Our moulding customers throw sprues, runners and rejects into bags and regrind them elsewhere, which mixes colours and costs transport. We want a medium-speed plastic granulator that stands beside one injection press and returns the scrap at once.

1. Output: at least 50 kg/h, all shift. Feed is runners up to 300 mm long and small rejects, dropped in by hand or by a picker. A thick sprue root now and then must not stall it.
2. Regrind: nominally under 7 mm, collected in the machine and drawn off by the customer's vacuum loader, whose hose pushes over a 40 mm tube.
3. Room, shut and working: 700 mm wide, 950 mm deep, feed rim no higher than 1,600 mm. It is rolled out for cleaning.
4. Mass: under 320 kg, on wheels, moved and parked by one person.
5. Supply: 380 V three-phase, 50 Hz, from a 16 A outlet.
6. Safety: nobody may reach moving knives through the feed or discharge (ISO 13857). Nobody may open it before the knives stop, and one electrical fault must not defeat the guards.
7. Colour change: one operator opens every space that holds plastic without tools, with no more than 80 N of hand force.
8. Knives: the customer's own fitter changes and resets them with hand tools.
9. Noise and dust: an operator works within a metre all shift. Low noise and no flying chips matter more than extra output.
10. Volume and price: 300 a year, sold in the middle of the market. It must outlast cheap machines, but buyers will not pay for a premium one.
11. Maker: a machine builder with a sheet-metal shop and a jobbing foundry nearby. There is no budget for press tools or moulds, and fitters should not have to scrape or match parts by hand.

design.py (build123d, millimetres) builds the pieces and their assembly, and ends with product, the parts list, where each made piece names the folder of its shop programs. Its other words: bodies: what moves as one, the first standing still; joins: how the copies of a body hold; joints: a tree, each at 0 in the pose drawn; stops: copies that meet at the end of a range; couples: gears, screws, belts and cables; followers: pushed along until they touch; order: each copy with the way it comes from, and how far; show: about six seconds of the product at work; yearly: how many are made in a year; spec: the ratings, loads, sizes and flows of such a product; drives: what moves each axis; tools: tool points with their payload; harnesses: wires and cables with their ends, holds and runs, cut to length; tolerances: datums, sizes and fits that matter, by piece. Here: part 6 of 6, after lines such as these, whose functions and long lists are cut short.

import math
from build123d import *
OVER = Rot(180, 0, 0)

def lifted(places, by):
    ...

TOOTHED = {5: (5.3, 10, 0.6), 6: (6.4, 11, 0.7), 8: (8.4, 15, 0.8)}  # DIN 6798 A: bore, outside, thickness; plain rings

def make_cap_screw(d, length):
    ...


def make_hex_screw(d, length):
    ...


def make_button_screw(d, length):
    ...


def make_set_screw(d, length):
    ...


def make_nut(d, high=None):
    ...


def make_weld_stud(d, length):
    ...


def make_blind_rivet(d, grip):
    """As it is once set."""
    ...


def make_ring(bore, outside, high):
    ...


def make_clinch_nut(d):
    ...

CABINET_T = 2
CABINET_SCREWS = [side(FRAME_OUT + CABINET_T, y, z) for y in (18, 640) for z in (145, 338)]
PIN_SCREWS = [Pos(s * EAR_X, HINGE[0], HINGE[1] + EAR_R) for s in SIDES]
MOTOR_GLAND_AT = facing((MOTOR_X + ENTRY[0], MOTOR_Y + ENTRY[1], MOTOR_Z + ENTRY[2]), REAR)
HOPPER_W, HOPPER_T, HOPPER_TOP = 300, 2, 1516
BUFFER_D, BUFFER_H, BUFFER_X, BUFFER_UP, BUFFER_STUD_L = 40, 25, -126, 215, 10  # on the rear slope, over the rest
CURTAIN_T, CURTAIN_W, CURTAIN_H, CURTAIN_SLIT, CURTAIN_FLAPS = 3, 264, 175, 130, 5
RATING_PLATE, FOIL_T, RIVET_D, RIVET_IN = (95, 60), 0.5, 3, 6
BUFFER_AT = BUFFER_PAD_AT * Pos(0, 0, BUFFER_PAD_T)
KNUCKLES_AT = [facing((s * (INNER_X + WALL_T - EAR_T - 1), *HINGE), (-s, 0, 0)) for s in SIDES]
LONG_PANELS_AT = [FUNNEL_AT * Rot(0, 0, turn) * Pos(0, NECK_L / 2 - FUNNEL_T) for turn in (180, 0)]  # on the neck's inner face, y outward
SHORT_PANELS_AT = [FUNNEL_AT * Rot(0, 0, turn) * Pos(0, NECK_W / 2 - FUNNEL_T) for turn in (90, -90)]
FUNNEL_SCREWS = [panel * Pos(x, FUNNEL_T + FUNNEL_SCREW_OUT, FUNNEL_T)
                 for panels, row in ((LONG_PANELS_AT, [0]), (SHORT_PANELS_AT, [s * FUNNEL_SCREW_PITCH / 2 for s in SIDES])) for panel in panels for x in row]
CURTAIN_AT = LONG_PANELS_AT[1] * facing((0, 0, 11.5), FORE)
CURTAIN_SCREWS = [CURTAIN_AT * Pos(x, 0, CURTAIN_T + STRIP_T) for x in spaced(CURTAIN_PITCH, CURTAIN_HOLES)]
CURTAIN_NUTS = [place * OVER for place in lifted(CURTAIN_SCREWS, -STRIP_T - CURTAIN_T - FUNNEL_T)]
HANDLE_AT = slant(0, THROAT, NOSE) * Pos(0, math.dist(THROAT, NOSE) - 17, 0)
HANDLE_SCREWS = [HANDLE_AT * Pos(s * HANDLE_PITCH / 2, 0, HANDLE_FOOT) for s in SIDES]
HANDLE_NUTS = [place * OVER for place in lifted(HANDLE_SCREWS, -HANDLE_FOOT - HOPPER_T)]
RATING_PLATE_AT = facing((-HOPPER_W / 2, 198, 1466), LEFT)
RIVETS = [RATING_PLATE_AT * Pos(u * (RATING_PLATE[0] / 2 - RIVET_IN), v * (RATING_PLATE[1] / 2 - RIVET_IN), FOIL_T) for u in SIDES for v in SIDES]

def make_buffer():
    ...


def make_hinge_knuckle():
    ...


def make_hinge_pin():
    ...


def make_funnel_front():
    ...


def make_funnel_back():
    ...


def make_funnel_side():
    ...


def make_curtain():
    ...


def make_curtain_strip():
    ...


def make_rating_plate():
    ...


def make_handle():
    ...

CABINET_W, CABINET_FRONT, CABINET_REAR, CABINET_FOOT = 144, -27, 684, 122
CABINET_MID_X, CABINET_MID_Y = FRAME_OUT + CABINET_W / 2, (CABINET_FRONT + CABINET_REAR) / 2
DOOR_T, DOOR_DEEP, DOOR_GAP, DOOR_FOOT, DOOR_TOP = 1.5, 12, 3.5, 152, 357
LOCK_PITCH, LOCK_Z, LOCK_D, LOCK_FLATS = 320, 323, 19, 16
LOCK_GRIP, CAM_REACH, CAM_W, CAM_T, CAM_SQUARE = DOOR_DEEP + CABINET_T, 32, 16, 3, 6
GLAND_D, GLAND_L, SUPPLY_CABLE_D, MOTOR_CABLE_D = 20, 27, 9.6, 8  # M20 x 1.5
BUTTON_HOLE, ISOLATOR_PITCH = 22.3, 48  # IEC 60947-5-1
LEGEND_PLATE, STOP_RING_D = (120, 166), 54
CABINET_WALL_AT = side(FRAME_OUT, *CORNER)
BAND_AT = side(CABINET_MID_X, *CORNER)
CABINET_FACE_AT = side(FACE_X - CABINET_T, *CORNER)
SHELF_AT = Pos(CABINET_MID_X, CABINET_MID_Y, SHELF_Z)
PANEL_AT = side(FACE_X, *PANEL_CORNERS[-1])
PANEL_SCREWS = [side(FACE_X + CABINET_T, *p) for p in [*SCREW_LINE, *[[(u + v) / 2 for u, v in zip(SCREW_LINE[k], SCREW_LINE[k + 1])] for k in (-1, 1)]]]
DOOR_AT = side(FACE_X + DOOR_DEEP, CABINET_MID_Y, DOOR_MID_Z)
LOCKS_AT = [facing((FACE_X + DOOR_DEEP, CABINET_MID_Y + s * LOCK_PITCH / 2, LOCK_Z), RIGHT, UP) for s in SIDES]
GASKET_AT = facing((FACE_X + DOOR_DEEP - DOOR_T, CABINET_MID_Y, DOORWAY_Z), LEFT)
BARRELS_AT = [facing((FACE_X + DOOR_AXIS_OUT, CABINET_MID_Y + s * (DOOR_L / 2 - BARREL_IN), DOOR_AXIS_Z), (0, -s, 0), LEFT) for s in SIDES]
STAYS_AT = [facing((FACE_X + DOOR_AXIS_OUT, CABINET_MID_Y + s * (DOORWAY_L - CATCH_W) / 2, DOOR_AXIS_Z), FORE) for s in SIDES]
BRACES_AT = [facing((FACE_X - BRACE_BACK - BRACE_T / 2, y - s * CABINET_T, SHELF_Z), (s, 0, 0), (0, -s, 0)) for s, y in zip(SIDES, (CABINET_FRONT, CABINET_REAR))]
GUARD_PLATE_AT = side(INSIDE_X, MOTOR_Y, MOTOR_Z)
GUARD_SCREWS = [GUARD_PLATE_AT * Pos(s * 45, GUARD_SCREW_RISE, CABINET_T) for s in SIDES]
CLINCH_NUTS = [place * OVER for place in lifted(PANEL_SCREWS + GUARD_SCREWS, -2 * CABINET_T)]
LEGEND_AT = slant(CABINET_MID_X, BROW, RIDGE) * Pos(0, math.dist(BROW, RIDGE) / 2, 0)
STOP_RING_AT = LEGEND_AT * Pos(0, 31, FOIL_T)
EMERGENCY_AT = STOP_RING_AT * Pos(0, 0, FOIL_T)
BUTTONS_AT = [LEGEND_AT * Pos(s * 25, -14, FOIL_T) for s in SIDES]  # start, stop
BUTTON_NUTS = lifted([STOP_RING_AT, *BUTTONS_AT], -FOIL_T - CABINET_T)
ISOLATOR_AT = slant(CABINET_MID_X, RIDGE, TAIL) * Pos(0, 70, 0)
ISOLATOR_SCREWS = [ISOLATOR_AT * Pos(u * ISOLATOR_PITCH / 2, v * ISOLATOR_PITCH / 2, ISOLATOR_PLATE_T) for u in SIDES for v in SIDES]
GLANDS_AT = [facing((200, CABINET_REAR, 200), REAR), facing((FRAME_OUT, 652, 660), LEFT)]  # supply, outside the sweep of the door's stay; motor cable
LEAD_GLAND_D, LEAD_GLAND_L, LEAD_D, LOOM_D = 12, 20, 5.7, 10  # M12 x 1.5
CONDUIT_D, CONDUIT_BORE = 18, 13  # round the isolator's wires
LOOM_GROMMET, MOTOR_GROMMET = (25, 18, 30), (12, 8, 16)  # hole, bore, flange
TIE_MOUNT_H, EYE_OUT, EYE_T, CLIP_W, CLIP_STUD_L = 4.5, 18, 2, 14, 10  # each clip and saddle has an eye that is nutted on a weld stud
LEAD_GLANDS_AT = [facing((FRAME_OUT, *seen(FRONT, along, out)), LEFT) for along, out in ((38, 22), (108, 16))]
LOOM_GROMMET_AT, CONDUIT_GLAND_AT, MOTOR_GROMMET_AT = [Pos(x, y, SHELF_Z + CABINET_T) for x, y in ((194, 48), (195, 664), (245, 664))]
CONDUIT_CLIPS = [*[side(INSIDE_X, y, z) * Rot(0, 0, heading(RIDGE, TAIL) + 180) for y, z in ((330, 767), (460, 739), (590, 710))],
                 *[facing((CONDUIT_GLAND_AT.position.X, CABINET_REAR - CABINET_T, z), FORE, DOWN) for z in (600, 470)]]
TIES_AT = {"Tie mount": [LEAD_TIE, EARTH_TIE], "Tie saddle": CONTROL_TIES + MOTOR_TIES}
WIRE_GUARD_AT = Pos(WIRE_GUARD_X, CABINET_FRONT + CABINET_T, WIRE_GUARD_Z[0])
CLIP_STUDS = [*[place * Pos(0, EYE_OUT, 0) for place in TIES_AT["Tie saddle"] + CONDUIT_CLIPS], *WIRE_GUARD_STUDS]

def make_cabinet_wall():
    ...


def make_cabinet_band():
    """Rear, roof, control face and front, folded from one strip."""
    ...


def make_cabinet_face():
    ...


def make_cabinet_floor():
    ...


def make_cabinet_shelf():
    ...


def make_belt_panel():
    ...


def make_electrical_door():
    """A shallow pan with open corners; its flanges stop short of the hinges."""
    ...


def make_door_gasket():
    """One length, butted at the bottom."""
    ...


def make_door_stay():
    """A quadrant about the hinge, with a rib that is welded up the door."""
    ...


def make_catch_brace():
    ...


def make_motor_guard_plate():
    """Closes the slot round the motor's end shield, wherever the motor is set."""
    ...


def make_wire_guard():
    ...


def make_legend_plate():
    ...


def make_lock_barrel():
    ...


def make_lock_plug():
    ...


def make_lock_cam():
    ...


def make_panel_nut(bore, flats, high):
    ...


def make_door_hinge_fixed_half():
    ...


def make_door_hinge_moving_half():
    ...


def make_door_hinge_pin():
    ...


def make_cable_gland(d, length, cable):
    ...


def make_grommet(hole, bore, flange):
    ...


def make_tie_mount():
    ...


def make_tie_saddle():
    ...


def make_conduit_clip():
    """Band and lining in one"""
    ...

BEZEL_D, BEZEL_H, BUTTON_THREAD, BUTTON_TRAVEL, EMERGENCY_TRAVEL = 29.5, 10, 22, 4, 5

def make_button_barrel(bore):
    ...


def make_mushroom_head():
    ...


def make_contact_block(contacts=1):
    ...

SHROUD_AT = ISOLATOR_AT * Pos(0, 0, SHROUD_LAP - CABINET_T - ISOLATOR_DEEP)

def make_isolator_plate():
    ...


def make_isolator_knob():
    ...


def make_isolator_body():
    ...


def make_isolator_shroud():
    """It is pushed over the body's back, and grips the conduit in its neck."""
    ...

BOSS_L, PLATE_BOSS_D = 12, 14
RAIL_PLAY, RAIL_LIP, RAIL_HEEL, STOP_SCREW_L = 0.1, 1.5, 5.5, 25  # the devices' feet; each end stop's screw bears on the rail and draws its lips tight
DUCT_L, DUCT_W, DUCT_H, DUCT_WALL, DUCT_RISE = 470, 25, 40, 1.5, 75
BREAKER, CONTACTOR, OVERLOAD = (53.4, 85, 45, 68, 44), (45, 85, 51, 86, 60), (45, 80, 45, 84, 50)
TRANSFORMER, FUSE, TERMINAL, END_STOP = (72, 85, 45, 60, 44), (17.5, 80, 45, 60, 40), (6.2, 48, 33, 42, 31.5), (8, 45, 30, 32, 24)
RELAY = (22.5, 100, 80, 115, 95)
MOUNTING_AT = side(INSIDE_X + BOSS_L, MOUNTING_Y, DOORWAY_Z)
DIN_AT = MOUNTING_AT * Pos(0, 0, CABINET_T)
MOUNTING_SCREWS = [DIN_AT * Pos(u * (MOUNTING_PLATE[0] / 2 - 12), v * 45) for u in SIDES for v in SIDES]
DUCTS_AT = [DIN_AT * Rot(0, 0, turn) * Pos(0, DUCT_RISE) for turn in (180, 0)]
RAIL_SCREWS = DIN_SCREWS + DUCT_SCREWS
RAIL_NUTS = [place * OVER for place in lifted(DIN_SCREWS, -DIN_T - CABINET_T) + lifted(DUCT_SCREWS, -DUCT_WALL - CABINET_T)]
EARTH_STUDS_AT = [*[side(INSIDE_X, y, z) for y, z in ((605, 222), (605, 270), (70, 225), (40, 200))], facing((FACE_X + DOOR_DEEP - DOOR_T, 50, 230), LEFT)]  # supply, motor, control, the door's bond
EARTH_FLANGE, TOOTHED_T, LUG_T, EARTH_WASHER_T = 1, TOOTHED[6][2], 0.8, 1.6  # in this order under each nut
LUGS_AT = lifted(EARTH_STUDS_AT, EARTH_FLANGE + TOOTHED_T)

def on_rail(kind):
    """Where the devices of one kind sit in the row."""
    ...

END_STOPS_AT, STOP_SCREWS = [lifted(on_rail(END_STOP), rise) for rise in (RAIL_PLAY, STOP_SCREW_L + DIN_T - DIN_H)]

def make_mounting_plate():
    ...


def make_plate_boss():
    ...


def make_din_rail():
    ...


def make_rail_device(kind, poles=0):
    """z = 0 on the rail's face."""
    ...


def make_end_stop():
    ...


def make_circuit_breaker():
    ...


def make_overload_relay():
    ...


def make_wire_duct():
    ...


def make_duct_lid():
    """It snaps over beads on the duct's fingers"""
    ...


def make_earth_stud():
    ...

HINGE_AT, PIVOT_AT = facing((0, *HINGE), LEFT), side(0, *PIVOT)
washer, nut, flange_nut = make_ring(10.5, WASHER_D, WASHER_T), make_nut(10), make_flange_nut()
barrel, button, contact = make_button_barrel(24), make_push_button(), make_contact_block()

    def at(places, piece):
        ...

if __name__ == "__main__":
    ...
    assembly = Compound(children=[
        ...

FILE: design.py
        BUFFER_AT * make_weld_stud(8, BUFFER_STUD_L),  # Buffer stud-1
        BUFFER_AT * make_buffer(),  # Buffer-1
        *at(KNUCKLES_AT, make_hinge_knuckle()),  # Hinge knuckle
        HINGE_AT * make_hinge_pin(),  # Hinge pin-1
        *at(PIN_SCREWS, make_set_screw(6, 8)),  # Pin screw
        HANDLE_AT * make_handle(),  # Handle-1
        *at(HANDLE_SCREWS, make_cap_screw(6, 16)),  # Handle screw
        *at(HANDLE_NUTS, make_clinch_nut(6)),  # Handle nut
        RATING_PLATE_AT * make_rating_plate(),  # Rating plate-1
        *at(RIVETS, make_blind_rivet(RIVET_D, FOIL_T + HOPPER_T)),  # Rivet
        LONG_PANELS_AT[0] * make_funnel_front(),  # Funnel front-1
        LONG_PANELS_AT[1] * make_funnel_back(),  # Funnel back-1
        *at(SHORT_PANELS_AT, make_funnel_side()),  # Funnel side
        *at(FUNNEL_SCREWS, make_hex_screw(6, 8)),  # Funnel screw
        CURTAIN_AT * make_curtain(),  # Curtain-1
        CURTAIN_AT * Pos(0, 0, CURTAIN_T) * make_curtain_strip(),  # Curtain strip-1
        *at(CURTAIN_SCREWS, make_cap_screw(5, 25)),  # Curtain screw
        *at(CURTAIN_NUTS, flange_nut),  # Curtain nut
        CABINET_WALL_AT * make_cabinet_wall(),  # Cabinet wall-1
        BAND_AT * make_cabinet_band(),  # Cabinet band-1
        CABINET_FACE_AT * make_cabinet_face(),  # Cabinet face-1
        Pos(CABINET_MID_X, CABINET_MID_Y, CABINET_FOOT) * make_cabinet_floor(),  # Cabinet floor-1
        SHELF_AT * make_cabinet_shelf(),  # Cabinet shelf-1
        *at(CABINET_SCREWS, make_ring(*TOOTHED[8])),  # Cabinet lock washer
        *at(lifted(CABINET_SCREWS, TOOTHED[8][2]), make_hex_screw(8, 12)),  # Cabinet screw
        *at(CLINCH_NUTS, make_clinch_nut(5)),  # Clinch nut
        PANEL_AT * make_belt_panel(),  # Belt panel-1
        *at(PANEL_SCREWS, make_ring(*TOOTHED[5])),  # Panel lock washer
        *at(lifted(PANEL_SCREWS, TOOTHED[5][2]), make_button_screw(5, 8)),  # Panel screw
        GUARD_PLATE_AT * make_motor_guard_plate(),  # Motor guard plate-1
        *at(GUARD_SCREWS, make_button_screw(5, 8)),  # Guard screw
        DOOR_AT * make_electrical_door(),  # Electrical door-1
        GASKET_AT * make_door_gasket(),  # Door gasket-1
        *at(BRACES_AT, make_catch_brace()),  # Catch brace
        *at(STAYS_AT, make_door_stay()),  # Door stay
        *at(BARRELS_AT, make_door_hinge_fixed_half()),  # Door hinge fixed half
        *at(BARRELS_AT, make_door_hinge_moving_half()),  # Door hinge moving half
        *at(BARRELS_AT, make_door_hinge_pin()),  # Door hinge pin
        *at(LOCKS_AT, make_lock_barrel()),  # Lock barrel
        *at(LOCKS_AT, make_lock_plug()),  # Lock plug
        *at(lifted(LOCKS_AT, -LOCK_GRIP), make_lock_cam()),  # Lock cam
        *at([lock * OVER for lock in lifted(LOCKS_AT, -LOCK_GRIP - CAM_T)], make_button_screw(4, 6)),  # Cam screw
        *at(lifted(LOCKS_AT, -DOOR_T), make_panel_nut(LOCK_D, 22, 3)),  # Lock nut
        LEGEND_AT * make_legend_plate(),  # Legend plate-1
        STOP_RING_AT * make_ring(BUTTON_HOLE, STOP_RING_D, FOIL_T),  # Stop ring-1
        EMERGENCY_AT * make_button_barrel(18),  # Emergency stop barrel-1
        EMERGENCY_AT * make_mushroom_head(),  # Emergency stop head-1
        EMERGENCY_AT * make_contact_block(2),  # Emergency stop contact-1
        BUTTONS_AT[0] * barrel,  # Start barrel-1
        BUTTONS_AT[0] * button,  # Start button-1
        BUTTONS_AT[0] * contact,  # Start contact-1
        BUTTONS_AT[1] * barrel,  # Stop barrel-1
        BUTTONS_AT[1] * button,  # Stop button-1
        BUTTONS_AT[1] * contact,  # Stop contact-1
        *at(BUTTON_NUTS, make_panel_nut(BUTTON_THREAD, 27, 5)),  # Button nut
        ISOLATOR_AT * make_isolator_plate(),  # Isolator plate-1
        ISOLATOR_AT * make_isolator_knob(),  # Isolator knob-1
        ISOLATOR_AT * Pos(0, 0, -CABINET_T) * make_isolator_body(),  # Isolator body-1
        SHROUD_AT * make_isolator_shroud(),  # Isolator shroud-1
        *at(ISOLATOR_SCREWS, make_button_screw(4, 16)),  # Isolator screw
        GLANDS_AT[0] * make_cable_gland(GLAND_D, GLAND_L, SUPPLY_CABLE_D),  # Supply gland-1
        *at([GLANDS_AT[1], MOTOR_GLAND_AT], make_cable_gland(GLAND_D, GLAND_L, MOTOR_CABLE_D)),  # Motor cable gland
        CONDUIT_GLAND_AT * make_cable_gland(GLAND_D, GLAND_L, CONDUIT_D),  # Conduit gland-1
        *at(TIES_AT["Tie mount"], make_tie_mount()),  # Tie mount
        *at(TIES_AT["Tie saddle"], make_tie_saddle()),  # Tie saddle
        *at(CONDUIT_CLIPS, make_conduit_clip()),  # Conduit clip
        WIRE_GUARD_AT * make_wire_guard(),  # Wire guard-1
        *at(CLIP_STUDS, make_weld_stud(5, CLIP_STUD_L)),  # Clip stud
        *at(lifted(CLIP_STUDS, EYE_T), flange_nut),  # Clip nut
        *at(lifted([*GLANDS_AT, CONDUIT_GLAND_AT], -CABINET_T), make_panel_nut(GLAND_D, 26, 5)),  # Gland nut
        *at(LEAD_GLANDS_AT, make_cable_gland(LEAD_GLAND_D, LEAD_GLAND_L, LEAD_D)),  # Lead gland
        *at(lifted(LEAD_GLANDS_AT, -CABINET_T), make_panel_nut(LEAD_GLAND_D, 18, 5)),  # Lead gland nut
        LOOM_GROMMET_AT * make_grommet(*LOOM_GROMMET),  # Loom grommet-1
        MOTOR_GROMMET_AT * make_grommet(*MOTOR_GROMMET),  # Motor grommet-1
        *at(lifted(MOUNTING_SCREWS, -CABINET_T - BOSS_L), make_plate_boss()),  # Plate boss
        MOUNTING_AT * make_mounting_plate(),  # Mounting plate-1
        *at(MOUNTING_SCREWS, make_cap_screw(6, 12)),  # Mounting screw
        *at(RAIL_NUTS, make_clinch_nut(4)),  # Rail nut
        DIN_AT * make_din_rail(),  # DIN rail-1
        *at(DUCTS_AT, make_wire_duct()),  # Wire duct
        *at(lifted(DUCTS_AT, DUCT_H), make_duct_lid()),  # Duct lid
        *at(RAIL_SCREWS, make_button_screw(4, 6)),  # Rail screw
        *at(END_STOPS_AT, make_end_stop()),  # End stop
        *at(STOP_SCREWS, make_set_screw(4, STOP_SCREW_L)),  # End stop screw
        *at(on_rail(TERMINAL), make_rail_device(TERMINAL, 1)),  # Terminal
        *at(on_rail(RELAY), make_rail_device(RELAY, 3)),  # Safety relay
        *at(on_rail(FUSE), make_rail_device(FUSE, 1)),  # Fuse holder
        *at(on_rail(TRANSFORMER), make_rail_device(TRANSFORMER, 2)),  # Control transformer
        *at(on_rail(OVERLOAD), make_overload_relay()),  # Overload relay
        *at(on_rail(CONTACTOR), make_rail_device(CONTACTOR, 5)),  # Contactor
        *at(on_rail(BREAKER), make_circuit_breaker()),  # Circuit breaker
        *at(EARTH_STUDS_AT, make_earth_stud()),  # Earth stud
        *at(lifted(EARTH_STUDS_AT, EARTH_FLANGE), make_ring(*TOOTHED[6])),  # Earth lock washer
        *at(lifted(LUGS_AT, LUG_T), make_ring(6.4, 12, EARTH_WASHER_T)),  # Earth washer
        *at(lifted(LUGS_AT, LUG_T + EARTH_WASHER_T), make_nut(6)),  # Earth nut
    ])
